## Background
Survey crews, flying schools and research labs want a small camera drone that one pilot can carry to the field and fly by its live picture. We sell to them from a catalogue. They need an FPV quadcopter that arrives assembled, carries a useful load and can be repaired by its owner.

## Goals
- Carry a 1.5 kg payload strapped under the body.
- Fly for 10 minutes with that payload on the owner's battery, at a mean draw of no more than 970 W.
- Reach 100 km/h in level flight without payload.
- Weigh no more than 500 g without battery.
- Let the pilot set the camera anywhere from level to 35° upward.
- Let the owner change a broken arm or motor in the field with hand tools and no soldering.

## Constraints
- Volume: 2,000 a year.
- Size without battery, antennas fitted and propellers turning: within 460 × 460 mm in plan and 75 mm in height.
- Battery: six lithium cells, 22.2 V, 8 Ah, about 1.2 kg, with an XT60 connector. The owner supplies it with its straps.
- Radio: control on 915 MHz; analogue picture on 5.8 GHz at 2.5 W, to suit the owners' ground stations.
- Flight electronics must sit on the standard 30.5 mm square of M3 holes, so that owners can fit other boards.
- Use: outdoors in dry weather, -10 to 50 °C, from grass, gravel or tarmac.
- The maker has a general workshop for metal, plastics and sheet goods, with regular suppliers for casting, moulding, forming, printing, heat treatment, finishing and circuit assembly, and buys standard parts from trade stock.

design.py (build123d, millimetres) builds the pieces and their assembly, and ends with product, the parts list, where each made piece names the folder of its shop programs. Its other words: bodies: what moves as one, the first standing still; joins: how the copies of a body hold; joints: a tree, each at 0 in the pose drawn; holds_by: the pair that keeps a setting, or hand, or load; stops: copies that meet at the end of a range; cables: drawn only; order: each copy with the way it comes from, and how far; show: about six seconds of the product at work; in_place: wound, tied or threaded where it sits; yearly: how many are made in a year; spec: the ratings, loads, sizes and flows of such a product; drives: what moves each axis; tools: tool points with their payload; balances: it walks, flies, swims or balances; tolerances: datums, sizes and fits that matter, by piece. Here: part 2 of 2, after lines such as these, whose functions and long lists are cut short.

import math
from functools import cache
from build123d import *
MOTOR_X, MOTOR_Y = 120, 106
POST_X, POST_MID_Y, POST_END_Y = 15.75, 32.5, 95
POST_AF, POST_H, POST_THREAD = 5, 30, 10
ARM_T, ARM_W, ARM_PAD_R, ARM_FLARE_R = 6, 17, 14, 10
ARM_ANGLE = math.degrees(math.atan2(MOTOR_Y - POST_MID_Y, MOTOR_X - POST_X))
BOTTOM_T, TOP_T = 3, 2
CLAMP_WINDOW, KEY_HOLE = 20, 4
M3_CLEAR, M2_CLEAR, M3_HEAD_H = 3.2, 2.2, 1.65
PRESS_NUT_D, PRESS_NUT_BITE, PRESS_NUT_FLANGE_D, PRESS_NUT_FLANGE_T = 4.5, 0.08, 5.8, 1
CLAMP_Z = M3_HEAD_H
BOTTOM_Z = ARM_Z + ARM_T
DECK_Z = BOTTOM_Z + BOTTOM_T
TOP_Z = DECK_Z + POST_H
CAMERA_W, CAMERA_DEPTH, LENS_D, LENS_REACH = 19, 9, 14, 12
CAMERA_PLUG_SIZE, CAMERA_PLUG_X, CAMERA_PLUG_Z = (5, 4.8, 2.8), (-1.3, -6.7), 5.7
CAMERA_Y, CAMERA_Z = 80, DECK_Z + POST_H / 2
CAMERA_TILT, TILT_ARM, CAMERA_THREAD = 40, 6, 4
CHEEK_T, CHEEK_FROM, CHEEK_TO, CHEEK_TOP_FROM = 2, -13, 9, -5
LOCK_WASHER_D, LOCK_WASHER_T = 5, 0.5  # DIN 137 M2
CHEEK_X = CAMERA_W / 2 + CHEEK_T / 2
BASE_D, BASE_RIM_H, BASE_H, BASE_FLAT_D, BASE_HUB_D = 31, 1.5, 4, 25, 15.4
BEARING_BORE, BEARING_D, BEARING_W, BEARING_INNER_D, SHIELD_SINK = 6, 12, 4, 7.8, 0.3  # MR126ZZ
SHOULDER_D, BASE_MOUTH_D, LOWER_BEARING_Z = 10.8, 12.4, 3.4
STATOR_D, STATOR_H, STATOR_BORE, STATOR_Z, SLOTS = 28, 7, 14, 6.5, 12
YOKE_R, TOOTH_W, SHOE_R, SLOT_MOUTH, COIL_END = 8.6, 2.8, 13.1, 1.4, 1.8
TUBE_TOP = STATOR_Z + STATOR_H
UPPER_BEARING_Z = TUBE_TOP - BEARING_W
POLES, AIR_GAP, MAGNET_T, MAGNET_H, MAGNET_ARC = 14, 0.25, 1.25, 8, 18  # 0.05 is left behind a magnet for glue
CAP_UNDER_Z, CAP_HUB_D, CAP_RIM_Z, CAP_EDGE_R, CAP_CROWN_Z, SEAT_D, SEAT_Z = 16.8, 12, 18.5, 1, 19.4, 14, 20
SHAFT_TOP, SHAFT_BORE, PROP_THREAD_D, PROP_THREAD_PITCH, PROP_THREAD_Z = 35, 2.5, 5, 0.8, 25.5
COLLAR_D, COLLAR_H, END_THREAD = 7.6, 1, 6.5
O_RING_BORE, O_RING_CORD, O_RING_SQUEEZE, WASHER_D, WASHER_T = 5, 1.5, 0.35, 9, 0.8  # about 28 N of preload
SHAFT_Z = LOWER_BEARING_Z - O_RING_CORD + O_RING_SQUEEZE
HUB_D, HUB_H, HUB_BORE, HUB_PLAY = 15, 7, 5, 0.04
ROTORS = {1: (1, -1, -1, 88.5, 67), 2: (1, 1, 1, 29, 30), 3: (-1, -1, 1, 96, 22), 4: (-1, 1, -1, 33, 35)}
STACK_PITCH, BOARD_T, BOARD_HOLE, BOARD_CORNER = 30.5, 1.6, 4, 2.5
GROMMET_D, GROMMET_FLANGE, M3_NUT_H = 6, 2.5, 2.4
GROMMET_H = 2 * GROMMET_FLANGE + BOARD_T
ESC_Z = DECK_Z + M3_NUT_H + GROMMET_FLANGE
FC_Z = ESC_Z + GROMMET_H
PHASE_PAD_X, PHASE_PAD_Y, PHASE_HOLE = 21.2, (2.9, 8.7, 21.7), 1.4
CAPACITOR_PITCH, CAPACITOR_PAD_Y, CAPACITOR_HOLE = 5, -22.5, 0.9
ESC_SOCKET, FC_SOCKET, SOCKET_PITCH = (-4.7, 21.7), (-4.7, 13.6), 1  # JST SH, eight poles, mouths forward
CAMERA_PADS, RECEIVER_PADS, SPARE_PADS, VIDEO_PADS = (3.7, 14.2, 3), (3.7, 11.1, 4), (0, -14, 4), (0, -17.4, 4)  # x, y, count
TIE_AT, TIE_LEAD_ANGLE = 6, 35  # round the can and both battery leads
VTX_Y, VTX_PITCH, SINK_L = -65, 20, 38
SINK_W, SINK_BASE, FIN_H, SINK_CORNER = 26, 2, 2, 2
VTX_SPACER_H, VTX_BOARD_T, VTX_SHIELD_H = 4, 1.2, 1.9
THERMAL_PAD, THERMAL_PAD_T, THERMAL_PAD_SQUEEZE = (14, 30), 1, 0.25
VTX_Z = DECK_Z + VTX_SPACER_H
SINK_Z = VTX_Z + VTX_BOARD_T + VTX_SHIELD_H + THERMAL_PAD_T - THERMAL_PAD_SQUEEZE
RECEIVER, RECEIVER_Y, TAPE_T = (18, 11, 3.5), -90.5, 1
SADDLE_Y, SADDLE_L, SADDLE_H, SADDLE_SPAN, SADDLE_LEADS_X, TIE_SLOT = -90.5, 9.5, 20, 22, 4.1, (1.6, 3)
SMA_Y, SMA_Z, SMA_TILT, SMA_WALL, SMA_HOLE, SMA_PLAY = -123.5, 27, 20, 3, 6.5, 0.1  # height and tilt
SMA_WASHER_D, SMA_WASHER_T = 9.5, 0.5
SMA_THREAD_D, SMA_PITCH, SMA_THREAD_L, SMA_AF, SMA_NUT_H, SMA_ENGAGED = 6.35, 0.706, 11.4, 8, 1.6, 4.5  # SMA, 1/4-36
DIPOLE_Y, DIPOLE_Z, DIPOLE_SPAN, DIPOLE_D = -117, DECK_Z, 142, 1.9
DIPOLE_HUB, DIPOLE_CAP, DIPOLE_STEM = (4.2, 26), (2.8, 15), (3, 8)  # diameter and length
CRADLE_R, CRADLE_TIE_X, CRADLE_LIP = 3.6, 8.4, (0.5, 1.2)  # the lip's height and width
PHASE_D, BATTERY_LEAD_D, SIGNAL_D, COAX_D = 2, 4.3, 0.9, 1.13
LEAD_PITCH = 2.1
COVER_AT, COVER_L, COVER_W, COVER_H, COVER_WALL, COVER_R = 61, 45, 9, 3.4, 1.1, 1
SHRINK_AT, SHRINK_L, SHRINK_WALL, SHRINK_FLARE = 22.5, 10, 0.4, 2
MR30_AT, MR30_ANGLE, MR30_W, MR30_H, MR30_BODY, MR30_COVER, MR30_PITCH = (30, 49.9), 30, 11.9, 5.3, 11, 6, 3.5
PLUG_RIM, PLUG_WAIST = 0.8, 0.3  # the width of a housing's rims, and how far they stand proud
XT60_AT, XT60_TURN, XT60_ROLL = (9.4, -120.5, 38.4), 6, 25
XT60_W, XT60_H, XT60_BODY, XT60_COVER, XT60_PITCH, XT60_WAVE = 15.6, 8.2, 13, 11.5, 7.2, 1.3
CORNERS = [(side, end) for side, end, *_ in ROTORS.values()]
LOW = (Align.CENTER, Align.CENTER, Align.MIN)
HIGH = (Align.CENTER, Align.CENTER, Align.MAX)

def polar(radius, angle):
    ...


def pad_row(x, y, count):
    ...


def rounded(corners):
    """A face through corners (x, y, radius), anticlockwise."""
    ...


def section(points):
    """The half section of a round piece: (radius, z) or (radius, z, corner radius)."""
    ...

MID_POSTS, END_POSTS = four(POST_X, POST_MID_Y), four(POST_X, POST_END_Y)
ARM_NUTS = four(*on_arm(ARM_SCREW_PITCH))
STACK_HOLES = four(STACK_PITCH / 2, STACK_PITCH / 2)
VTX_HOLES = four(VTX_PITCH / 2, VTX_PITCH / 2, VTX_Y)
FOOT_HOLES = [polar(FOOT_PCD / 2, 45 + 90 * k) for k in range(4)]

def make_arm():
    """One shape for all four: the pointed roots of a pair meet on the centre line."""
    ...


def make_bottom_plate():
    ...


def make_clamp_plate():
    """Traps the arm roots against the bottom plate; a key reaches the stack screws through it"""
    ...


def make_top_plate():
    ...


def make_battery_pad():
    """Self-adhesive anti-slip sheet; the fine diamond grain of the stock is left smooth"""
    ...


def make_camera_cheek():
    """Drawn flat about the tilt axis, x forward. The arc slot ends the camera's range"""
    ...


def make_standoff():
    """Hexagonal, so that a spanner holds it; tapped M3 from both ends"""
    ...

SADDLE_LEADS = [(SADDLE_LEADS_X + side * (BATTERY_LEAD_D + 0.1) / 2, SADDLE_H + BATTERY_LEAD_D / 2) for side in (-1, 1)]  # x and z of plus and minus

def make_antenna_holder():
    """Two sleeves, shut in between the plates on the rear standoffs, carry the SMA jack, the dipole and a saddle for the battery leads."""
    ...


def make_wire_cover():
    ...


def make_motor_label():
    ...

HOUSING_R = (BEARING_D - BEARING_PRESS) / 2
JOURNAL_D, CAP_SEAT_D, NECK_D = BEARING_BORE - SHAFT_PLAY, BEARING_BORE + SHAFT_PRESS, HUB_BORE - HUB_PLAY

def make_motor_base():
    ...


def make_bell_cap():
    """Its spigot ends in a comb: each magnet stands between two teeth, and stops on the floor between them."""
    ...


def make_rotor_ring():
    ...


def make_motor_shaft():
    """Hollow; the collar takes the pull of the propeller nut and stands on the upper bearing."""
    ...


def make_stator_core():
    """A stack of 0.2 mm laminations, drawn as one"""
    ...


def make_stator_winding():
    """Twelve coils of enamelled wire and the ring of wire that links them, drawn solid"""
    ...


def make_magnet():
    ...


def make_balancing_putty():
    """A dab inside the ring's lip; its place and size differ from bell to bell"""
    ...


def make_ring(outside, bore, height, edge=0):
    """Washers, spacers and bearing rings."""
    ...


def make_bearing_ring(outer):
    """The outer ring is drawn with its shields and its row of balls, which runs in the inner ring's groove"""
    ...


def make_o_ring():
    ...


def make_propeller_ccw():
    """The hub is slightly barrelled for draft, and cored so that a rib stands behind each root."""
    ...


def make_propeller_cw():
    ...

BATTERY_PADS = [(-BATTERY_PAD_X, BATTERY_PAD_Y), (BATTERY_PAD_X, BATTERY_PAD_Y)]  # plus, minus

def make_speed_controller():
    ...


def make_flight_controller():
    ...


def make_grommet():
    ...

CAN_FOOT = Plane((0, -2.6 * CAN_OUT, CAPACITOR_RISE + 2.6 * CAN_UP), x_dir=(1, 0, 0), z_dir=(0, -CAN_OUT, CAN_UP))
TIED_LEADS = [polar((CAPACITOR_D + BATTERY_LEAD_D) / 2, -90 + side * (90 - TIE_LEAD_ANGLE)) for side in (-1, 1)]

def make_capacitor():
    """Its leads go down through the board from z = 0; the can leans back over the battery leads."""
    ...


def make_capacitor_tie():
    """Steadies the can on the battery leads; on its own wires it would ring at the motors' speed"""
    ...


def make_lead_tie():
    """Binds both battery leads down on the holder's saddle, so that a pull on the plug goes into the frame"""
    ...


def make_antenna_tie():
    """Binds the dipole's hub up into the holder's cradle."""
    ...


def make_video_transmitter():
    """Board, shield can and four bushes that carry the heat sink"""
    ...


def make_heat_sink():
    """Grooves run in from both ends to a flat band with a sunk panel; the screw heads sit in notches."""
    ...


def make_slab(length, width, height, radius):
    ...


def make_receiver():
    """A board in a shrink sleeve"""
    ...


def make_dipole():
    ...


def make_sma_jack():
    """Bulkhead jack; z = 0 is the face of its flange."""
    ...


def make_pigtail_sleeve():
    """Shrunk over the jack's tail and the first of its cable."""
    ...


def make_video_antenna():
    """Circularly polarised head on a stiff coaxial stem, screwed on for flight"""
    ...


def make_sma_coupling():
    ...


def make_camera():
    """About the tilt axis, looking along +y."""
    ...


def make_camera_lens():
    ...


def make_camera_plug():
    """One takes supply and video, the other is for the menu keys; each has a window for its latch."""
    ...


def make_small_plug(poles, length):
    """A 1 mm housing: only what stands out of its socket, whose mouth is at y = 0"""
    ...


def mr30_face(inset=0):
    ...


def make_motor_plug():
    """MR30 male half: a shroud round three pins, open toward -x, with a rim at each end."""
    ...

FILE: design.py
def make_motor_socket():
    """MR30 female half, mated."""
    with BuildPart() as socket:
        for inset, length in (0, PLUG_RIM), (PLUG_WAIST, 1.7), (0.9, 8):
            extrude(mr30_face(inset).moved(Pos(-MR30_BODY / 2)), length, dir=(1, 0, 0))
        with Locations(*[(8 - MR30_BODY / 2, k * MR30_PITCH, 0) for k in (-1, 0, 1)]):
            Cylinder(1, 5.5, rotation=(0, 90, 0), align=HIGH, mode=Mode.SUBTRACT)
    return socket.part


def make_plug_cover():
    with BuildPart() as cover:
        loft([mr30_face().moved(Pos(MR30_BODY / 2)), mr30_face(0.3).moved(Pos(MR30_BODY / 2 + MR30_COVER))])
        with Locations(*[Location((MR30_BODY / 2 + MR30_COVER, k * MR30_PITCH, 0), (0, 90, 0)) for k in (-1, 0, 1)]):
            Hole(PHASE_D / 2 + 0.3, MR30_COVER + 1)
    return cover.part


def xt60_face(z, inset=0):
    """The XT60 outline: square on the plus side, two corners cut on the minus side."""
    w, h, cut = XT60_W / 2 - inset, XT60_H / 2 - inset, 2.6 - inset / 2
    return rounded([(-w, -h, 0.5), (w - cut, -h, 0.5), (w, cut - h, 0.5), (w, h - cut, 0.5), (w - cut, h, 0.5), (-w, h, 0.5)]).moved(Pos(0, 0, z))


def xt60_seam(z=0):
    """All that lies behind the wavy seam between housing and cover; its crests are at the pins."""
    with BuildPart() as behind:
        with BuildSketch(Plane.XZ):
            with BuildLine():
                wave = Spline([(k * XT60_PITCH / 4, z - XT60_WAVE * (1 + math.cos(k * math.pi / 2)) / 2) for k in range(-6, 7)], tangents=[(1, 0), (1, 0)])
                Polyline(wave @ 1, ((wave @ 1).X, -2 * XT60_COVER), ((wave @ 0).X, -2 * XT60_COVER), wave @ 0)
            make_face()
        extrude(amount=XT60_H, both=True)
    return behind.part


def make_battery_plug():
    """XT60H male housing, open toward +z, with a rim along its seam."""
    with BuildPart() as plug:
        extrude(xt60_face(-XT60_WAVE - 1, -PLUG_WAIST), XT60_BODY)
        add(xt60_seam(PLUG_RIM), mode=Mode.INTERSECT)
        extrude(xt60_face(XT60_BODY), -XT60_BODY - XT60_WAVE - 1)
        add(xt60_seam(), mode=Mode.SUBTRACT)
        extrude(xt60_face(XT60_BODY, 0.8), -8, mode=Mode.SUBTRACT)
        with GridLocations(XT60_PITCH, 0, 2, 1):
            Hole(3.5 / 2)
    return plug.part


def make_battery_pin():
    with BuildPart() as pin:
        Cylinder(3.5 / 2, XT60_BODY - 1.5, align=LOW)
        fillet(pin.edges().sort_by(Axis.Z)[-1], 1)
        with Locations((0, 0, XT60_BODY)):
            Box(0.4, 4, 6.5, align=HIGH, mode=Mode.SUBTRACT)
    return pin.part


def make_battery_plug_cover():
    with BuildPart() as cover:
        loft([xt60_face(-XT60_COVER, 0.4), xt60_face(0)])
        add(xt60_seam(), mode=Mode.INTERSECT)
        with Locations(*[(-0.5, side * XT60_H / 2, -z) for side in (-1, 1) for z in (3.5, 5.9, 8.3)]):
            Box(8, 1.4, 1.2, mode=Mode.SUBTRACT)
        with GridLocations(XT60_PITCH, 0, 2, 1):
            Hole(BATTERY_LEAD_D / 2 + 0.2)
    return cover.part


def make_shrink_sleeve():
    """It flares toward the motor."""
    width, height = 2 * LEAD_PITCH + PHASE_D + 0.1, PHASE_D + 0.1
    with BuildPart() as sleeve:
        for wall, mode in (SHRINK_WALL, Mode.ADD), (0, Mode.SUBTRACT):
            for x, flare in (-SHRINK_L / 2, 0), (SHRINK_L / 5, 0), (SHRINK_L / 2, SHRINK_FLARE):
                with BuildSketch(Plane.YZ.offset(x)):
                    with Locations((0, height / 2 + SHRINK_WALL)):
                        SlotOverall(width + flare + 2 * wall, height + 2 * wall)
            loft(ruled=True, mode=mode)
    return sleeve.part


# ======== Fasteners
def make_screw(d, length, head_d, head_h, key, button=False):
    """Socket screws to ISO 7380 (button) and ISO 4762."""
    head = [(head_d / 2, 0.25), (head_d / 2 - 0.6, 0.7 * head_h, 1.5), (key * 0.65, head_h)] if button else [(head_d / 2, head_h, 0.2)]
    with BuildPart() as screw:
        revolve(section([(0, -length), (0.38 * d, -length), (d / 2, 0.12 * d - length), (d / 2, 0), (head_d / 2, 0), *head, (0, head_h)]), Axis.Z)
        with BuildSketch(Plane.XY.offset(head_h)):
            RegularPolygon(key / 2, 6, major_radius=False)
        extrude(amount=-0.6 * head_h, mode=Mode.SUBTRACT)
    return screw.part


def make_button_screw(length):
    return make_screw(3, length, 5.7, M3_HEAD_H, 2, button=True)


def make_nut(d, flats, height, collar=0, flange=0):
    with BuildPart() as nut:
        with BuildSketch():
            RegularPolygon(flats / 2, 6, major_radius=False)
        extrude(amount=height)
        bevel = 0.06 * flats
        revolve(section([(0, 0), (flats / 2, 0), (0.6 * flats, bevel), (0.6 * flats, height - bevel), (flats / 2, height), (0, height)]), Axis.Z, mode=Mode.INTERSECT)
        if collar:
            revolve(section([(0, height), (0.47 * flats, height), (0.47 * flats, height + collar, 0.4 * collar), (0, height + collar)]), Axis.Z)
        if flange:
            revolve(section([(0, 0), (flange / 2, 0), (flange / 2, 0.8), (flats / 2 - 0.2, 1.5), (0, 1.5)]), Axis.Z)
        Hole(d / 2)
    return nut.part


def make_press_nut():
    """Flange flush with the plate; the knurl that bites into the hole is drawn smooth"""
    with BuildPart() as nut:
        Cylinder(PRESS_NUT_FLANGE_D / 2, PRESS_NUT_FLANGE_T, align=HIGH)
        Cylinder((PRESS_NUT_D + PRESS_NUT_BITE) / 2, BOTTOM_T - 0.2, align=HIGH)
        Hole(3 / 2)
    return nut.part


# ======== Places
FLIP = Rotation(180, 0, 0)
HEADING = {n: end * (90 - side * (90 - ARM_ANGLE)) for n, (side, end, *_) in ROTORS.items()}
MOTORS = [Location((side * MOTOR_X, end * MOTOR_Y, BOTTOM_Z), HEADING[n]) for n, (side, end, *_) in ROTORS.items()]
BELLS = [Location((side * MOTOR_X, end * MOTOR_Y, BOTTOM_Z), vent) for side, end, _, _, vent in ROTORS.values()]
PROPELLERS = [(sense, Location((side * MOTOR_X, end * MOTOR_Y, BOTTOM_Z + SEAT_Z), blade)) for side, end, sense, blade, _ in ROTORS.values()]
PLUGS = [Location((side * MR30_AT[0], end * MR30_AT[1], DECK_Z + MR30_H / 2), end * (90 - side * (90 - MR30_ANGLE))) for side, end in CORNERS]
BEARINGS = [motor * Pos(0, 0, z) for motor in MOTORS for z in (LOWER_BEARING_Z, UPPER_BEARING_Z)]
CAMERA = Pos(0, CAMERA_Y, CAMERA_Z)
CAMERA_SCREWS = [CAMERA * Location((side * (CAMERA_W / 2 + CHEEK_T), 0, z), (0, side * 90, 0)) for z in (0, -TILT_ARM) for side in (-1, 1)]
CHEEKS = [Location(Plane.YZ.shift_origin((0, CAMERA_Y, CAMERA_Z)).offset(side * CHEEK_X - CHEEK_T / 2)) for side in (-1, 1)]
SMA = Location((0, SMA_Y, SMA_Z), (90 - SMA_TILT, 0, 0))
WHIP = SMA * Pos(0, 0, SMA_THREAD_L - SMA_WALL - SMA_ENGAGED)
XT60 = Location(XT60_AT, XT60_TURN) * Rotation(90, 0, 0) * Rotation(0, 0, -XT60_ROLL)
CAPACITOR = Pos(0, CAPACITOR_PAD_Y, ESC_Z + BOARD_T)
CAPACITOR_TIE = CAPACITOR * Location(CAN_FOOT.offset(TIE_AT))
LEAD_TIE = Location((0, SADDLE_Y, DECK_Z), (90, 0, 0))
ANTENNA_TIES = [Location(Plane((side * CRADLE_TIE_X, DIPOLE_Y, DIPOLE_Z), x_dir=(0, 1, 0), z_dir=(1, 0, 0))) for side in (-1, 1)]
SOCKET_MOUTH, SMALL_PLUG_L = 2.7, 1.8
HARNESS_PLUGS = [Pos(x, y + SOCKET_MOUTH, z + BOARD_T) for (x, y), z in ((ESC_SOCKET, ESC_Z), (FC_SOCKET, FC_Z))]
CAMERA_PLUGS = [CAMERA * Location((x, -CAMERA_DEPTH / 2, CAMERA_PLUG_Z), 180) for x in CAMERA_PLUG_X]


def at(places, z):
    return [Pos(x, y, z) for x, y in places]


if __name__ == "__main__":
    arm, standoff, cheek, cover, label = make_arm(), make_standoff(), make_camera_cheek(), make_wire_cover(), make_motor_label()
    base, core, winding, magnet = make_motor_base(), make_stator_core(), make_stator_winding(), make_magnet()
    cap, ring, shaft, o_ring = make_bell_cap(), make_rotor_ring(), make_motor_shaft(), make_o_ring()
    inner_ring, outer_ring = make_bearing_ring(False), make_bearing_ring(True)
    washer, spacer, grommet = make_ring(WASHER_D, M3_CLEAR, WASHER_T), make_ring(4, M2_CLEAR, VTX_SPACER_H), make_grommet()
    propeller = {1: make_propeller_ccw(), -1: make_propeller_cw()}
    button = {length: make_button_screw(length) for length in (6, 10, 12, 20, 25)}
    camera_screw, sink_screw = make_screw(2, 5, 3.8, 2, 1.5), make_screw(2, 16, 3.8, 2, 1.5)
    m2_nut, m3_nut, lock_nut, press_nut = make_nut(2, 4, 1.6), make_nut(3, 5.5, M3_NUT_H), make_nut(3, 5.5, M3_NUT_H, 1.6), make_press_nut()
    putty, antenna_tie, camera_plug = make_balancing_putty(), make_antenna_tie(), make_camera_plug()
    prop_nut = make_nut(PROP_THREAD_D, 8, 4.4, 1.8, 11)
    plug, socket, plug_cover, shrink = make_motor_plug(), make_motor_socket(), make_plug_cover(), make_shrink_sleeve()
    battery_pin, harness_plug, lock_washer = make_battery_pin(), make_small_plug(8, SMALL_PLUG_L), make_ring(LOCK_WASHER_D, M2_CLEAR, LOCK_WASHER_T)
    assembly = Compound(children=[
        Pos(0, 0, BOTTOM_Z) * make_bottom_plate(),  # Bottom plate-1
        Pos(0, 0, CLAMP_Z) * make_clamp_plate(),  # Clamp plate-1
        Pos(0, 0, TOP_Z) * make_top_plate(),  # Top plate-1
        Pos(0, 0, TOP_Z + TOP_T) * make_battery_pad(),  # Battery pad-1
        *[motor * Pos(0, 0, -ARM_T) * arm for motor in MOTORS],  # Arm
        *[place * standoff for place in at(MID_POSTS + END_POSTS, DECK_Z)],  # Standoff
        *[place * press_nut for place in at(ARM_NUTS, DECK_Z)],  # Press nut
        *[place * FLIP * button[12] for place in at(ARM_NUTS, CLAMP_Z)],  # Outer arm screw
        *[place * FLIP * button[20] for place in at(MID_POSTS, CLAMP_Z)],  # Inner arm screw
        *[place * FLIP * button[10] for place in at(END_POSTS, BOTTOM_Z)],  # Bottom screw
        *[place * button[10] for place in at(MID_POSTS + END_POSTS, TOP_Z + TOP_T)],  # Top screw
        *[motor * base for motor in MOTORS],  # Motor base
        *[motor * core for motor in MOTORS],  # Motor stator
        *[motor * winding for motor in MOTORS],  # Stator winding
        *[place * outer_ring for place in BEARINGS],  # Bearing outer ring
        *[place * inner_ring for place in BEARINGS],  # Bearing inner ring
        *[bell * cap for bell in BELLS],  # Bell cap
        *[bell * ring for bell in BELLS],  # Rotor ring
        *[bell * Rotation(0, 0, k * 360 / POLES) * magnet for bell in BELLS for k in range(POLES)],  # Magnet
        *[bell * putty for bell in BELLS],  # Balancing putty
        *[bell * shaft for bell in BELLS],  # Motor shaft
        *[bell * Pos(0, 0, (SHAFT_Z + LOWER_BEARING_Z) / 2) * o_ring for bell in BELLS],  # Preload ring
        *[bell * Pos(0, 0, SHAFT_Z - WASHER_T) * washer for bell in BELLS],  # Shaft washer
        *[bell * Pos(0, 0, SHAFT_Z - WASHER_T) * FLIP * button[6] for bell in BELLS],  # Shaft screw with thread lock
        *[motor * place * FLIP * button[10] for motor in MOTORS for place in at(FOOT_HOLES, -ARM_T)],  # Motor screw with thread lock
        *[place * propeller[sense] for sense, place in PROPELLERS if sense > 0],  # Propeller CCW
        *[place * propeller[sense] for sense, place in PROPELLERS if sense < 0],  # Propeller CW
        *[place * Pos(0, 0, HUB_H) * prop_nut for _, place in PROPELLERS],  # Prop lock nut
        *[motor * Pos(-SHRINK_AT, 0, 0) * shrink for motor in MOTORS],  # Shrink sleeve
        *[motor * Pos(-COVER_AT, 0, 0) * cover for motor in MOTORS],  # Wire cover
        *[motor * Pos(-COVER_AT, 0, COVER_H) * label for motor in MOTORS],  # Label
        *[place * plug for place in PLUGS],  # Phase plug
        *[place * socket for place in PLUGS],  # Phase socket
        *[place * plug_cover for place in PLUGS],  # Phase plug cover
        *[place * Rotation(0, 0, 180) * plug_cover for place in PLUGS],  # Phase socket cover
        *[place * FLIP * button[25] for place in at(STACK_HOLES, BOTTOM_Z)],  # Stack screw
        *[place * m3_nut for place in at(STACK_HOLES, DECK_Z)],  # Stack nut
        *[place * grommet for z in (ESC_Z, FC_Z) for place in at(STACK_HOLES, z - GROMMET_FLANGE)],  # Grommet
        *[place * lock_nut for place in at(STACK_HOLES, FC_Z + BOARD_T + GROMMET_FLANGE)],  # Stack lock nut
        Pos(0, 0, ESC_Z) * make_speed_controller(),  # Speed controller board-1
        Pos(0, 0, FC_Z) * make_flight_controller(),  # Flight controller board-1
        CAPACITOR * make_capacitor(),  # Capacitor-1
        CAPACITOR_TIE * make_capacitor_tie(),  # Cable tie-1
        LEAD_TIE * make_lead_tie(),  # Battery lead tie-1
        *[place * harness_plug for place in HARNESS_PLUGS],  # Harness plug
        XT60 * make_battery_plug(),  # Battery plug-1
        XT60 * make_battery_plug_cover(),  # Battery plug cover-1
        *[XT60 * Pos(side * XT60_PITCH / 2, 0, 0) * battery_pin for side in (-1, 1)],  # Battery plug pin
        *[place * spacer for place in at(VTX_HOLES, DECK_Z)],  # Transmitter spacer
        Pos(0, VTX_Y, VTX_Z) * make_video_transmitter(),  # Video transmitter-1
        Pos(0, VTX_Y, SINK_Z - THERMAL_PAD_T) * make_slab(*THERMAL_PAD, THERMAL_PAD_T, 1),  # Thermal pad-1
        Pos(0, VTX_Y, SINK_Z) * make_heat_sink(),  # Heat sink-1
        *[place * sink_screw for place in at(VTX_HOLES, SINK_Z + SINK_BASE)],  # Transmitter screw with thread lock
        *[place * FLIP * m2_nut for place in at(VTX_HOLES, BOTTOM_Z)],  # Transmitter nut
        Pos(0, RECEIVER_Y, DECK_Z) * make_slab(RECEIVER[0] - 2, RECEIVER[1] - 2, TAPE_T, 1),  # Foam tape-1
        Pos(0, RECEIVER_Y, DECK_Z + TAPE_T) * make_receiver(),  # Receiver-1
        Pos(0, 0, DECK_Z) * make_antenna_holder(),  # Antenna holder-1
        Pos(0, DIPOLE_Y, DIPOLE_Z) * make_dipole(),  # Receiver antenna-1
        *[place * antenna_tie for place in ANTENNA_TIES],  # Antenna tie
        SMA * Pos(0, 0, -SMA_WALL) * make_sma_jack(),  # SMA jack-1
        SMA * Pos(0, 0, -SMA_WALL) * make_pigtail_sleeve(),  # Pigtail sleeve-1
        SMA * make_ring(SMA_WASHER_D, SMA_HOLE, SMA_WASHER_T),  # SMA washer-1
        SMA * Pos(0, 0, SMA_WASHER_T) * make_nut(SMA_THREAD_D, SMA_AF, SMA_NUT_H),  # SMA nut-1
        WHIP * make_sma_coupling(),  # Antenna coupling-1
        WHIP * make_video_antenna(),  # Video antenna-1
        *[place * cheek for place in CHEEKS],  # Camera cheek
        CAMERA * make_camera(),  # Camera-1
        CAMERA * make_camera_lens(),  # Camera lens-1
        *[place * camera_plug for place in CAMERA_PLUGS],  # Camera plug
        *[place * lock_washer for place in CAMERA_SCREWS],  # Camera washer
        *[place * Pos(0, 0, LOCK_WASHER_T) * camera_screw for place in CAMERA_SCREWS],  # Camera screw
    ])


# ======== Leads
WIRE_COLOURS = {"black": "#151618 plastic", "red": "#d02a3c plastic", "yellow": "#d8c840 plastic", "white": "#e8e8e4 plastic", "grey": "#85878a plastic"}


def lead(d, colour, *stations, bodies=()):
    """A wire through stations (point, direction); a bare point takes its direction from its neighbours."""
    points = [Vector(s[0]) if len(s) == 2 else Vector(s) for s in stations]
    ways = [Vector(s[1]) if len(s) == 2 else (points[k + 1] - points[k]).normalized() + (points[k] - points[k - 1]).normalized() for k, s in enumerate(stations)]
    tidy = lambda v: [round(c, 2) for c in v]
    return {"d": d, "finish": WIRE_COLOURS[colour],
            "through": [[bodies[k] if k < len(bodies) else "frame", tidy(p), tidy(w.normalized())] for k, (p, w) in enumerate(zip(points, ways))]}


def station(place, point, way):
    """A point and a direction given on a placed piece."""
    start = (place * Pos(point)).position
    return tuple(start), tuple((place * Pos(Vector(point) + Vector(way))).position - start)


def bundle(d, colours, starts, path, ends, twist, start, bodies=()):
    """Wires twisted about a common path, from an angle on, by so many degrees from point to point."""
    spread, wires = d / (2 * math.sin(math.pi / len(colours))) + 0.05, []
    line = [Vector(starts[0][0]), *map(Vector, path), Vector(ends[0][0])]
    for k, colour in enumerate(colours):
        points = []
        for i in range(1, len(line) - 1):
            along = (line[i + 1] - line[i - 1]).normalized()
            across = along.cross(Vector(0, 0, 1)).normalized()
            a, b = polar(spread, start + twist * i + k * 360 / len(colours))
            points.append(tuple(line[i] + across * a + across.cross(along) * b))
        wires.append(lead(d, colour, starts[k], *points, ends[k], bodies=bodies))
    return wires


def phase_leads():
    """Each motor's three leads to its plug, and the tails that pass inside the standoff and are lap-soldered under the speed controller."""
    wires, low = [], PHASE_D / 2 + 0.1
    for motor, plug, (side, end) in zip(MOTORS, PLUGS, CORNERS):
        here = lambda x, y, z: (side * x, end * y, z)
        for k in -1, 0, 1:
            y, pole = k * side * end * LEAD_PITCH, k * side * end * MR30_PITCH
            wires.append(lead(PHASE_D, "black", station(motor, (-10.8, y, STATOR_Z - COIL_END), (-0.5, 0, -0.85)),
                              *[station(motor, (x, y, z), (-1, 0, 0)) for x, z in ((SHRINK_L / 2 - SHRINK_AT, low + SHRINK_WALL), (-SHRINK_L / 2 - SHRINK_AT, low + SHRINK_WALL),
                                                                                  (COVER_L / 2 - COVER_AT, low), (-COVER_L / 2 - COVER_AT, low))],
                              *[station(plug, (x, pole, 0), (-1, 0, 0)) for x in (MR30_BODY / 2 + MR30_COVER, MR30_BODY / 2 - 0.5)]))
            pad_y, lane = PHASE_PAD_Y[1 - k], POST_X - 6.2 - 2.3 * k
            under = [(here(lane + 0.3, pad_y + 9, DECK_Z + low), here(0.2, -1, 0))] if k >= 0 else []
            wires.append(lead(PHASE_D, "black", *[station(plug, (-x, pole, 0), (-1, 0, 0)) for x in (MR30_BODY / 2 - 0.5, MR30_BODY / 2 + MR30_COVER)],
                              (here(lane - 0.2, POST_MID_Y + 0.5, DECK_Z + low + 0.4), here(-0.15, -1, 0)), *under,
                              (here(PHASE_PAD_X - 5, pad_y + (1.8 if k < 0 else 0.6), DECK_Z + low + 0.6), here(1, -0.6 if k < 0 else -0.3, 0.3)),
                              (here(PHASE_PAD_X + 0.5, pad_y, ESC_Z - PHASE_D / 2), here(1, 0, 0.3))))
    return wires


def battery_leads():
    """Lap-soldered flat on their pads; past the capacitor, over the heat sink, through the saddle's tie and out by the tail fork."""
    clear, wires = SINK_Z + SINK_BASE + FIN_H + BATTERY_LEAD_D / 2 + 1, []
    ways = [[(-4.6, -41, clear), (-1.2, -52, clear + 0.5), (-0.6, -65, clear + 1.8), (0.4, -78, clear + 6.3)],
            [(6.8, -41, clear - 0.1), (10.2, -52, clear + 0.4), (12, -65, clear + 1.8), (9.2, -78, clear + 6.3)]]
    for colour, side, (x, y), tied, way, saddle in zip(("red", "black"), (-1, 1), BATTERY_PADS, TIED_LEADS, ways, SADDLE_LEADS):
        wires.append(lead(BATTERY_LEAD_D, colour, ((x, y + 1, ESC_Z + BOARD_T + BATTERY_LEAD_D / 2), (-0.2 * side, -1, 0)), station(CAPACITOR_TIE, (*tied, 0), (0, 0, 1)), *way,
                          station(LEAD_TIE, (*saddle, 0), (0, 0, 1)), *[station(XT60, (side * XT60_PITCH / 2, 0, z), (0, 0, 1)) for z in (-XT60_COVER, 0)]))
    return wires

def signal_leads():
    top, wires = FC_Z + BOARD_T, []
    pads = lambda row, way: [((x, y, top), way) for x, y in pad_row(*row)]
    for k, colour in enumerate(["black", "yellow", "white", "white", "white", "white", "red", "black"]):
        (lower, out), (upper, _) = [station(plug, ((k - 3.5) * SOCKET_PITCH, SMALL_PLUG_L, 1.4), (0, 1, 0)) for plug in HARNESS_PLUGS]
        wires.append(lead(0.8, colour, (lower, out), ((lower[0], lower[1] + GROMMET_H / 2, lower[2] + GROMMET_H / 2), (0, 0, 1)),
                          ((*lower[:2], upper[2]), (0, -1, 0)), (upper, (0, -1, 0))))
    wires += bundle(SIGNAL_D, ["yellow", "black", "red"], [station(CAMERA_PLUGS[0], ((1 - k) * SOCKET_PITCH, CAMERA_PLUG_SIZE[1], 1.4), (0, 1, 0)) for k in range(3)],
                    [(-3, 60, 32.5), (-4.6, 53, 32.5), (-6.2, 47, 32.5), (-7.3, 41, 32.5), (-6, 35, 32.5), (-1, 30, 32.5), (4, 25, 32.5), (6.2, 20, 31.5)],
                    pads(CAMERA_PADS, (0, -0.4, -1)), 60, 260, bodies=["camera"])
    wires += bundle(SIGNAL_D, ["red", "black", "yellow", "white"], pads(RECEIVER_PADS, (0, -0.4, 1)),
                    [(7, 5, 31), (3.5, -1.5, 31.5), (-2.5, -6, 31.8), (-5.5, -13, 32), (-8.5, -21, 32), (-10, -31, 31.5), (-12.5, -41, 30), (-15.8, -51, 26.5), (-16.5, -63, 26), (-15, -73, 27.8), (-11.5, -80, 28.3), (-7.5, -86, 26.5)],
                    [((1.5 - RECEIVER[0] / 2 + x, RECEIVER_Y - 2 + y, DECK_Z + TAPE_T + RECEIVER[2]), (0, -0.6, -0.8)) for x, y in ((2, -1), (2, 1), (0, 1), (0, -1))], -80, 0)
    wires += bundle(SIGNAL_D, ["red", "black", "white", "yellow"], pads(VIDEO_PADS, (0.3, -0.2, 1)),
                    [(8, -21, 31.5), (11, -25.5, 30.3), (11.6, -30.5, 26.2), (9.8, -34.8, 21.6), (5.2, -37.3, 20), (1.2, -40.5, 19.9)],
                    [(((k - 1.5) * 1.25, VTX_Y + SINK_L / 2, VTX_Z + VTX_BOARD_T + 1), (0, -1, 0)) for k in range(4)], 60, 320)
    wires.append(lead(COAX_D, "black", ((-4, VTX_Y - SINK_L / 2, VTX_Z + VTX_BOARD_T + 1.1), (0, -1, 0)), (-2.5, -95, 19.4), *[station(SMA, (0, 0, -SMA_WALL - z), (0, 0, 1)) for z in (19, 12)]))
    wires.append(lead(COAX_D, "black", ((6, RECEIVER_Y - RECEIVER[1] / 2, DECK_Z + TAPE_T + RECEIVER[2] / 2), (-0.4, -1, 0)), ((0, DIPOLE_Y + DIPOLE_STEM[1], DIPOLE_Z), (0, -1, 0))))
    return wires


# ======== Product
def copies(name, count, first=1):
    return [f"{name}-{k}" for k in range(first, first + count)]


def thread(male, d, pitch, start, end):
    return {"male": male, "d": d, "pitch": pitch, "from": list(start), "to": list(end)}


def bore_thread(d, pitch, start, end, male=False):
    return thread(male, d, pitch, (0, 0, start), (0, 0, end))


def put(names, way=None, travel=12, **more):
    names = [names] if isinstance(names, str) else names
    return {"put": names, "from": list(way), "travel": travel, **more} if way else {"put": names}


def rotor_body(n):
    sense = ROTORS[n][2]
    hand = [m for m in ROTORS if ROTORS[m][2] == sense].index(n) + 1
    return [f"Propeller {'CCW' if sense > 0 else 'CW'}-{hand}", *copies("Magnet", POLES, POLES * (n - 1) + 1), *copies("Bearing inner ring", 2, 2 * n - 1),
            *[f"{name}-{n}" for name in ("Bell cap", "Rotor ring", "Balancing putty", "Motor shaft", "Preload ring", "Shaft washer", "Shaft screw with thread lock", "Prop lock nut")]]


def motor_joins(n):
    return [[f"Motor stator-{n}", f"Motor base-{n}", "glue"], [f"Bell cap-{n}", f"Motor shaft-{n}", "press"], [f"Rotor ring-{n}", f"Bell cap-{n}", "glue"],
            *[[ring, f"Motor base-{n}", "press"] for ring in copies("Bearing outer ring", 2, 2 * n - 1)],  # with retaining compound
            *[[magnet, f"Rotor ring-{n}", "glue"] for magnet in copies("Magnet", POLES, POLES * (n - 1) + 1)],
            [f"Balancing putty-{n}", f"Rotor ring-{n}", "glue"], [f"Press nut-{n}", "Bottom plate-1", "press"], [f"Wire cover-{n}", f"Arm-{n}", "glue"], [f"Label-{n}", f"Wire cover-{n}", "glue"],
            # The mated pair lies on the wing, kept there by its six leads and together by its spring contacts
            [f"Phase plug-{n}", "Bottom plate-1", "rests"], [f"Phase socket-{n}", f"Phase plug-{n}", "press"]]


ABOVE, BELOW = (0, 0, 1), (0, 0, -1)


def motor_steps(n):
    bearing = lambda k: [f"Bearing outer ring-{k}", f"Bearing inner ring-{k}"]
    # The magnets are pushed home into the cap's comb. Last, the bell is spun and balanced with putty to G6.3: 0.07 g mm at 21,500 rpm
    return [{"group": f"bell {n}", "steps": [put(f"Bell cap-{n}"), put(f"Motor shaft-{n}", BELOW, 35), put(f"Rotor ring-{n}", BELOW),
                                              put(copies("Magnet", POLES, POLES * (n - 1) + 1), BELOW), put(f"Balancing putty-{n}", BELOW)]},
            {"group": f"motor {n}", "steps": [put(f"Motor base-{n}"), put(bearing(2 * n - 1), BELOW), put(bearing(2 * n), ABOVE),
                                               put([f"Motor stator-{n}", f"Stator winding-{n}"], ABOVE), put(f"@bell {n}", ABOVE, 20),
                                               put(f"Preload ring-{n}", BELOW), put(f"Shaft washer-{n}", BELOW), put(f"Shaft screw with thread lock-{n}", BELOW)]}]


def board_steps(group, board, first, *more):
    return {"group": group, "steps": [put(board), put(copies("Grommet", 4, first), ABOVE), *more]}


SMA_WAY = station(SMA, (0, 0, 0), ABOVE)[1]
CARBON = {"material": "phenolic laminate", "finish": "#262729 plastic"}
BLACK_STEEL, BLACK_ANODISED = "blackened steel", "#1b1c1e anodised"
BEARING = "ball bearing MR126ZZ 6 x 12 x 4, class P5"  # its width holds 0 to -0.04
STATOR = "wound stator of brushless motor 2807, 12 slots, 1300 rpm/V, 22.2 V, 42 A peak"
CAMERA_UNIT = "analog FPV camera 19 mm, 5 to 40 V, 0.5 W"
ANTENNA = "video antenna 5.8 GHz RHCP with SMA plug"
PIGTAIL = "SMA bulkhead jack on a pigtail"
XT60_UNIT = "XT60H-M battery plug, 2 poles, 60 A"
MR30_MALE, MR30_FEMALE = "MR30-M plug, 3 poles, 30 A", "MR30-FB socket, 3 poles, 30 A"
YELLOW, GREY, BLACK = "#f2c21c plastic", "#626468 plastic", "#17181a plastic"
CABLE_TIE = {"bought": "cable tie 2.5 x 100", "material": "PA6", "finish": BLACK, "grams": 0.2}

product = {
    "name": "FPV quadcopter drone",
    "yearly": 2000,
    "pieces": {
        "Bottom plate": {"folder": "bottom_plate", **CARBON},
        "Clamp plate": {"folder": "clamp_plate", **CARBON},
        "Top plate": {"folder": "top_plate", **CARBON},
        "Arm": {"folder": "arm", **CARBON},
        "Camera cheek": {"folder": "camera_cheek", **CARBON},
        "Battery pad": {"folder": "battery_pad", "material": "rubber EPDM", "finish": "#2e2f31 rubber"},
        "Antenna holder": {"folder": "antenna_holder", "material": "PA6", "finish": BLACK},
        "Wire cover": {"folder": "wire_cover", "material": "PVC", "finish": BLACK},
        "Label": {"folder": "motor_label", "material": "PET", "finish": "white plastic"},
        "Motor base": {"folder": "motor_base", "material": "aluminium 7075-T6", "finish": BLACK_ANODISED,
                       "threads": [thread(False, 3, 0.5, (x, y, 0), (x, y, BASE_H)) for x, y in FOOT_HOLES]},
        "Bell cap": {"folder": "bell_cap", "material": "aluminium 7075-T6", "finish": BLACK_ANODISED},
        "Rotor ring": {"folder": "rotor_ring", "material": "mild steel S235", "finish": "black paint"},
        "Motor shaft": {"folder": "motor_shaft", "material": "stainless steel 420", "finish": "stainless steel",
                        "threads": [bore_thread(PROP_THREAD_D, PROP_THREAD_PITCH, SHAFT_TOP, PROP_THREAD_Z, True), bore_thread(3, 0.5, SHAFT_Z, SHAFT_Z + END_THREAD)]},
        "Propeller CCW": {"folder": "propeller_ccw", "material": "PA6-GF30", "finish": "#101113 plastic"},
        "Propeller CW": {"folder": "propeller_cw", "material": "PA6-GF30", "finish": "#101113 plastic"},
        "Heat sink": {"folder": "heat_sink", "material": "aluminium 6061-T6", "finish": "#c8872a anodised"},
        "Speed controller board": {"folder": "speed_controller", "material": "FR4", "finish": BLACK},
        "Flight controller board": {"folder": "flight_controller", "material": "FR4", "finish": BLACK},
        "Motor stator": {"bought": STATOR, "material": "electrical steel M270-35A", "finish": "dark grey paint", "grams": 11},
        "Stator winding": {"bought": STATOR, "material": "copper", "finish": "#7a4028 paint", "grams": 7},
        "Magnet": {"bought": "arc magnet N52H 4.7 x 8 x 1.25", "material": "neodymium", "finish": "nickel", "grams": 0.35},
        "Balancing putty": {"bought": "epoxy balancing putty", "material": "resin", "finish": "dark grey plastic"},
        "Bearing outer ring": {"bought": BEARING, "material": "bearing steel 100Cr6", "finish": "steel", "grams": 1.2},
        "Bearing inner ring": {"bought": BEARING, "material": "bearing steel 100Cr6", "finish": "steel", "grams": 0.5},
        "Preload ring": {"bought": f"ORING {O_RING_BORE}x{O_RING_CORD}"},
        "Shaft washer": {"bought": "brass washer 3.2 x 9 x 0.8", "material": "brass C260", "finish": "brass"},
        "Shaft screw with thread lock": {"bought": "ISO7380 M3x6", "finish": BLACK_STEEL},
        "Motor screw with thread lock": {"bought": "ISO7380 M3x10", "finish": BLACK_STEEL},
        "Prop lock nut": {"bought": "flanged nylon-insert propeller lock nut M5, 8 across flats, 6.2 high", "material": "steel", "finish": BLACK_STEEL, "grams": 1.7,
                          "threads": [bore_thread(PROP_THREAD_D, PROP_THREAD_PITCH, 0, 6.2)]},
        "Press nut": {"bought": "knurled press nut M3, flush", "material": "steel", "finish": BLACK_STEEL, "grams": 0.3, "threads": [bore_thread(3, 0.5, 0, 0.2 - BOTTOM_T)]},
        "Standoff": {"bought": "hexagon standoff M3 x 30, 5 across flats, tapped at both ends", "material": "aluminium 6061-T6", "finish": BLACK_ANODISED,
                     "threads": [bore_thread(3, 0.5, 0, POST_THREAD), bore_thread(3, 0.5, POST_H, POST_H - POST_THREAD)]},
        "Outer arm screw": {"bought": "ISO7380 M3x12", "finish": "zinc steel"},
        "Inner arm screw": {"bought": "ISO7380 M3x20", "finish": BLACK_STEEL},
        "Bottom screw": {"bought": "ISO7380 M3x10", "finish": BLACK_STEEL},
        "Top screw": {"bought": "ISO7380 M3x10", "finish": BLACK_STEEL},
        "Stack screw": {"bought": "ISO7380 M3x25", "finish": BLACK_STEEL},
        "Stack nut": {"bought": "ISO4032 M3"},
        "Stack lock nut": {"bought": "ISO10511 M3"},
        "Grommet": {"bought": "silicone damping grommet M3, 6 x 6.6", "material": "silicone", "finish": YELLOW, "grams": 0.13},
        "Capacitor": {"bought": "low-ESR electrolytic capacitor 1000 uF 35 V, 10 x 20", "material": "aluminium", "finish": "#2b2c30 plastic", "inside": "aluminium", "grams": 2.7},
        "Cable tie": CABLE_TIE,
        "Battery lead tie": CABLE_TIE,
        "Antenna tie": CABLE_TIE,
        "Harness plug": {"bought": "JST SHR-08V plug", "material": "PA6", "finish": "white plastic", "grams": 0.1},
        "Shrink sleeve": {"bought": "heat-shrink sleeve 6 x 10", "material": "rubber", "finish": "black rubber", "grams": 0.1},
        "Phase plug": {"bought": MR30_MALE, "material": "PA6", "finish": YELLOW, "grams": 0.9},
        "Phase plug cover": {"bought": MR30_MALE, "material": "PA6", "finish": GREY, "grams": 0.2},
        "Phase socket": {"bought": MR30_FEMALE, "material": "PA6", "finish": YELLOW, "grams": 0.9},
        "Phase socket cover": {"bought": MR30_FEMALE, "material": "PA6", "finish": GREY, "grams": 0.2},
        "Battery plug": {"bought": XT60_UNIT, "material": "PA6", "finish": YELLOW, "grams": 1.2},
        "Battery plug cover": {"bought": XT60_UNIT, "material": "PA6", "finish": GREY, "grams": 0.7},
        "Battery plug pin": {"bought": XT60_UNIT, "material": "brass C360", "finish": "brass", "grams": 1},
        "Video transmitter": {"bought": "video transmitter module 5.8 GHz, 2.5 W out, 7 to 36 V, lowers its power when hot", "material": "FR4", "finish": BLACK, "grams": 8},
        "Thermal pad": {"bought": "self-adhesive thermal pad 14 x 30 x 1", "material": "silicone", "finish": "grey rubber", "grams": 1},
        "Transmitter spacer": {"bought": "nylon spacer 2.2 x 4 x 4", "material": "PA6", "finish": BLACK},
        "Transmitter screw with thread lock": {"bought": "ISO4762 M2x16", "finish": BLACK_STEEL},
        "Transmitter nut": {"bought": "ISO4032 M2"},
        "Receiver": {"bought": "radio receiver TBS Crossfire Nano 915 MHz, 5 V", "material": "FR4", "finish": BLACK, "grams": 0.8},
        "Foam tape": {"bought": "double-sided foam tape 16 x 9 x 1", "material": "foam", "finish": "dark grey rubber"},
        "Receiver antenna": {"bought": "T dipole antenna 915 MHz", "material": "PA6", "finish": BLACK, "grams": 3.4},
        "SMA jack": {"bought": PIGTAIL, "material": "brass C360", "finish": "brass", "grams": 2.8,
                     "threads": [bore_thread(SMA_THREAD_D, SMA_PITCH, SMA_THREAD_L, 0, True)]},
        "Pigtail sleeve": {"bought": PIGTAIL, "material": "rubber", "finish": "black rubber"},
        "SMA washer": {"bought": "SMA panel washer 6.5 x 9.5 x 0.5", "material": "brass C260", "finish": "brass"},
        "SMA nut": {"bought": "SMA panel nut 1/4-36", "material": "brass C360", "finish": "brass", "threads": [bore_thread(SMA_THREAD_D, SMA_PITCH, 0, SMA_NUT_H)]},
        "Antenna coupling": {"bought": ANTENNA, "material": "brass C360", "finish": "brass", "grams": 2, "threads": [bore_thread(SMA_THREAD_D, SMA_PITCH, 0, SMA_ENGAGED)]},
        "Video antenna": {"bought": ANTENNA, "material": "ABS", "finish": BLACK, "grams": 6},
        "Camera": {"bought": CAMERA_UNIT, "material": "ABS", "finish": BLACK, "grams": 5.3,  # its threads are brass inserts
                   "threads": [thread(False, 2, 0.4, (side * CAMERA_W / 2, 0, z), (side * (CAMERA_W / 2 - CAMERA_THREAD), 0, z)) for side in (-1, 1) for z in (0, -TILT_ARM)]},
        "Camera lens": {"bought": CAMERA_UNIT, "material": "glass", "finish": "clear", "grams": 0.3},
        "Camera plug": {"bought": CAMERA_UNIT, "material": "PA6", "finish": "white plastic", "grams": 0.1},
        "Camera washer": {"bought": "DIN137 M2", "finish": BLACK_STEEL},
        "Camera screw": {"bought": "ISO4762 M2x5", "finish": BLACK_STEEL},
    },
    "bodies": {"frame": [], **{f"rotor {n}": rotor_body(n) for n in ROTORS},
               "camera": ["Camera-1", "Camera lens-1", *copies("Camera plug", 2), *copies("Camera washer", 4), *copies("Camera screw", 4)]},
    "joins": [*[join for n in ROTORS for join in motor_joins(n)],
              ["Battery pad-1", "Top plate-1", "glue"], ["Foam tape-1", "Bottom plate-1", "glue"], ["Receiver-1", "Foam tape-1", "glue"],
              ["Thermal pad-1", "Heat sink-1", "glue"], ["Capacitor-1", "Speed controller board-1", "solder"], ["Cable tie-1", "Capacitor-1", "tie"],
              ["Battery lead tie-1", "Antenna holder-1", "tie"], *[[tie, held, "tie"] for tie in copies("Antenna tie", 2) for held in ("Antenna holder-1", "Receiver antenna-1")]],
    "joints": [*[{"name": f"rotor {n}", "type": "hinge", "on": "frame", "moves": f"rotor {n}", "at": [side * MOTOR_X, end * MOTOR_Y, BOTTOM_Z + STATOR_Z + STATOR_H / 2], "axis": [0, 0, 1]}
                 for n, (side, end, *_) in ROTORS.items()],
               {"name": "camera tilt", "type": "hinge", "on": "frame", "moves": "camera", "at": [0, CAMERA_Y, CAMERA_Z], "axis": [1, 0, 0], "range": [0, CAMERA_TILT],
                "holds_by": ["Camera-1", "Camera cheek-1"]}],  # the four screws are eased to set it, then drawn tight on their lock washers
    "stops": [{"joint": "camera tilt", "at": angle, "between": ["Camera screw-3", "Camera cheek-1"]} for angle in (0, CAMERA_TILT)],
    # 7.3 mN m an ampere: 19 A lasting and 42 A at peak; 21,500 rpm at full throttle, with 24 N of thrust
    "drives": [{"joint": f"rotor {n}", "by": [f"Motor stator-{n}", f"Rotor ring-{n}"], "rated": 0.14, "peak": 0.3, "speed": 21500 * 6} for n in ROTORS],
    "tools": [{"on": "Clamp plate-1", "at": [0, CLAMP_WINDOW / 2 + 2, CLAMP_Z], "payload_kg": 1.5}],  # strapped under the body
    "balances": True,  # it flies
    # The shoulder between the bearings and the length of the journal set the O-ring's squeeze
    "tolerances": {"Motor base": {"datums": [[0, BASE_MOUTH_D / 2 + 1, 0], [0, HOUSING_R, LOWER_BEARING_Z + BEARING_W / 2]],
                                  "features": [*[{"at": [0, HOUSING_R, z + BEARING_W / 2], "size": "JS6", "ra": 0.8} for z in (LOWER_BEARING_Z, UPPER_BEARING_Z)],
                                               *[{"at": [0, (SHOULDER_D + BEARING_D) / 4, z], "place": 0.025} for z in (LOWER_BEARING_Z + BEARING_W, UPPER_BEARING_Z)]]},
                   "Motor shaft": {"datums": [[0, (BEARING_BORE + COLLAR_D) / 4, TUBE_TOP], [0, JOURNAL_D / 2, UPPER_BEARING_Z]],
                                   "features": [{"at": [0, BEARING_BORE / 3, SHAFT_Z], "place": 0.03}]}},
    # Rails and loads. The six-cell pack is sold apart, and is strapped on the pad.
    #   Battery, 22.2 V (25.2 full), 44 A mean at full load: XT60H, two 12 AWG leads, shunts, four bridges and the capacitor on the speed controller.
    #   The board carries all four drives at once: 76 A lasting, and 168 A at peak, with 2.1 W in each of its two 6 W shunts.
    #   10 V and 3.3 V, 0.2 A, made on the speed controller: gate drivers and motor processors.
    #   Battery, 1 A, by the eight-way harness: the flight controller's converters. The harness also carries four throttle lines and the current signal.
    #   9 V, 1.5 A: video transmitter, four wires. 5 V, 0.8 A: camera (three wires), receiver (four), and the 3.3 V of processor, gyro, barometer and overlay.
    #   Motors 1 to 4, 11 A mean: a bridge each, three 18 AWG tails, an MR30 pair and three leads. The idle phase gives the rotor's position.
    #   XT60 and MR30 bear 60 and 30 A for good, and the peak for three seconds, in which the leads warm by 40 and 30 K. The flight controller
    #   reads the shunts, and after that long eases the throttle to 60 A in all.
    #   Stop: the pilot disarms by radio, a lost link does the same, and the plug is pulled; there is no switch.
    # Protection: a keyed plug, surge diodes, that current limit; there is no fuse.
    #   Speed controller and transmitter are cooled by the air of flight, and must not run under load on a bench.
    #   The motor processors report their temperature along the throttle lines. At 110 C the flight controller warns in the picture,
    #   and stops the motors only if the gyro has shown no turn or tilt of 5 degrees since they were started. The transmitter lowers its own power.
    "cables": [*phase_leads(), *battery_leads(), *signal_leads()],
    # The frame's screws are set with medium thread lock too
    # Leads are threaded through their sleeves and soldered to boards and plugs beforehand; the battery plug hangs on its leads behind their tie
    "order": [
        *[step for n in ROTORS for step in motor_steps(n)],
        board_steps("speed controller", "Speed controller board-1", 1, put("Capacitor-1", ABOVE), {"put": ["Cable tie-1"], "in_place": "tied"}),
        board_steps("flight controller", "Flight controller board-1", 5),
        {"group": "tail", "steps": [put("Antenna holder-1"), put(["SMA jack-1", "Pigtail sleeve-1"], [-c for c in SMA_WAY], 28), put("SMA washer-1", SMA_WAY), put("SMA nut-1", SMA_WAY),
                                    put("Receiver antenna-1", BELOW), {"put": copies("Antenna tie", 2), "in_place": "tied"}]},
        {"group": "camera", "steps": [put(["Camera-1", "Camera lens-1", *copies("Camera plug", 2)]), put("Camera cheek-1", (-1, 0, 0)), put("Camera cheek-2", (1, 0, 0)),
                                      *[put([f"{name}-{k}", f"{name}-{k + 2}"], (side, 0, 0)) for k, side in ((1, -1), (2, 1)) for name in ("Camera washer", "Camera screw")]]},
        {"group": "transmitter", "steps": [put("Heat sink-1"), put("Thermal pad-1", BELOW), put(copies("Transmitter screw with thread lock", 4), ABOVE, 20),
                                           put("Video transmitter-1", BELOW, 15), put(copies("Transmitter spacer", 4), BELOW)]},
        {"group": "deck", "steps": [put("Bottom plate-1"), put(copies("Press nut", 4), ABOVE), put(copies("Stack screw", 4), BELOW, 28), put(copies("Stack nut", 4), ABOVE, 25)]},
        # The inner screws stand up through the clamp plate as pilots for the arms, whose roots meet, and for the deck
        put("Clamp plate-1"), put(copies("Inner arm screw", 4), BELOW, 22), *[put(arm, ABOVE, 20) for arm in copies("Arm", 4)], put("@deck", ABOVE, 15),
        put(copies("Outer arm screw", 4), BELOW, 15), put(copies("Bottom screw", 4), BELOW), put(copies("Standoff", 8), ABOVE),
        *[put(f"@motor {n}", ABOVE) for n in ROTORS], put(copies("Motor screw with thread lock", 16), BELOW),
        put(copies("Shrink sleeve", 4), ABOVE), put(copies("Wire cover", 4), ABOVE), put(copies("Label", 4), ABOVE),
        put("@speed controller", ABOVE, 35), put("Harness plug-1", (0, 1, 0), 4),
        *[step for n, plug in zip(ROTORS, PLUGS) for step in (put([f"Phase socket-{n}", f"Phase socket cover-{n}"], ABOVE),
                                                              put([f"Phase plug-{n}", f"Phase plug cover-{n}"], station(plug, (0, 0, 0), (1, 0, 0))[1], 8))],
        put("@flight controller", ABOVE, 25), put(copies("Stack lock nut", 4), ABOVE), put("Harness plug-2", (0, 1, 0), 4),
        put("@transmitter", ABOVE, 8), put(copies("Transmitter nut", 4), BELOW),
        put("Foam tape-1", ABOVE), put("Receiver-1", ABOVE), put("@tail", ABOVE, 32), put("@camera", ABOVE),
        put(["Battery plug-1", "Battery plug cover-1", *copies("Battery plug pin", 2)], ABOVE), {"put": ["Battery lead tie-1"], "in_place": "tied"},
        put("Top plate-1", ABOVE), put(copies("Top screw", 8), ABOVE), put("Battery pad-1", ABOVE),
        put(["Antenna coupling-1", "Video antenna-1"], SMA_WAY),
        put([rotor_body(n)[0] for n in ROTORS], ABOVE, 18), put(copies("Prop lock nut", 4), ABOVE),
    ],
    "show": [{"move": {"camera tilt": 30}, "seconds": 1.2},
             {"move": {f"rotor {n}": sense * 2160 for n, (_, _, sense, *_) in ROTORS.items()}, "seconds": 4, "steady": True},
             {"move": {"camera tilt": 0}, "seconds": 0.8}],
    "spec": {"grams": 500, "volts": 22.2, "watts": 970, "use": "outdoor", "celsius": [-10, 50], "rpm": 21500,
             "mates": [["Bottom plate-1", f"holes {STACK_PITCH}"]]},
}
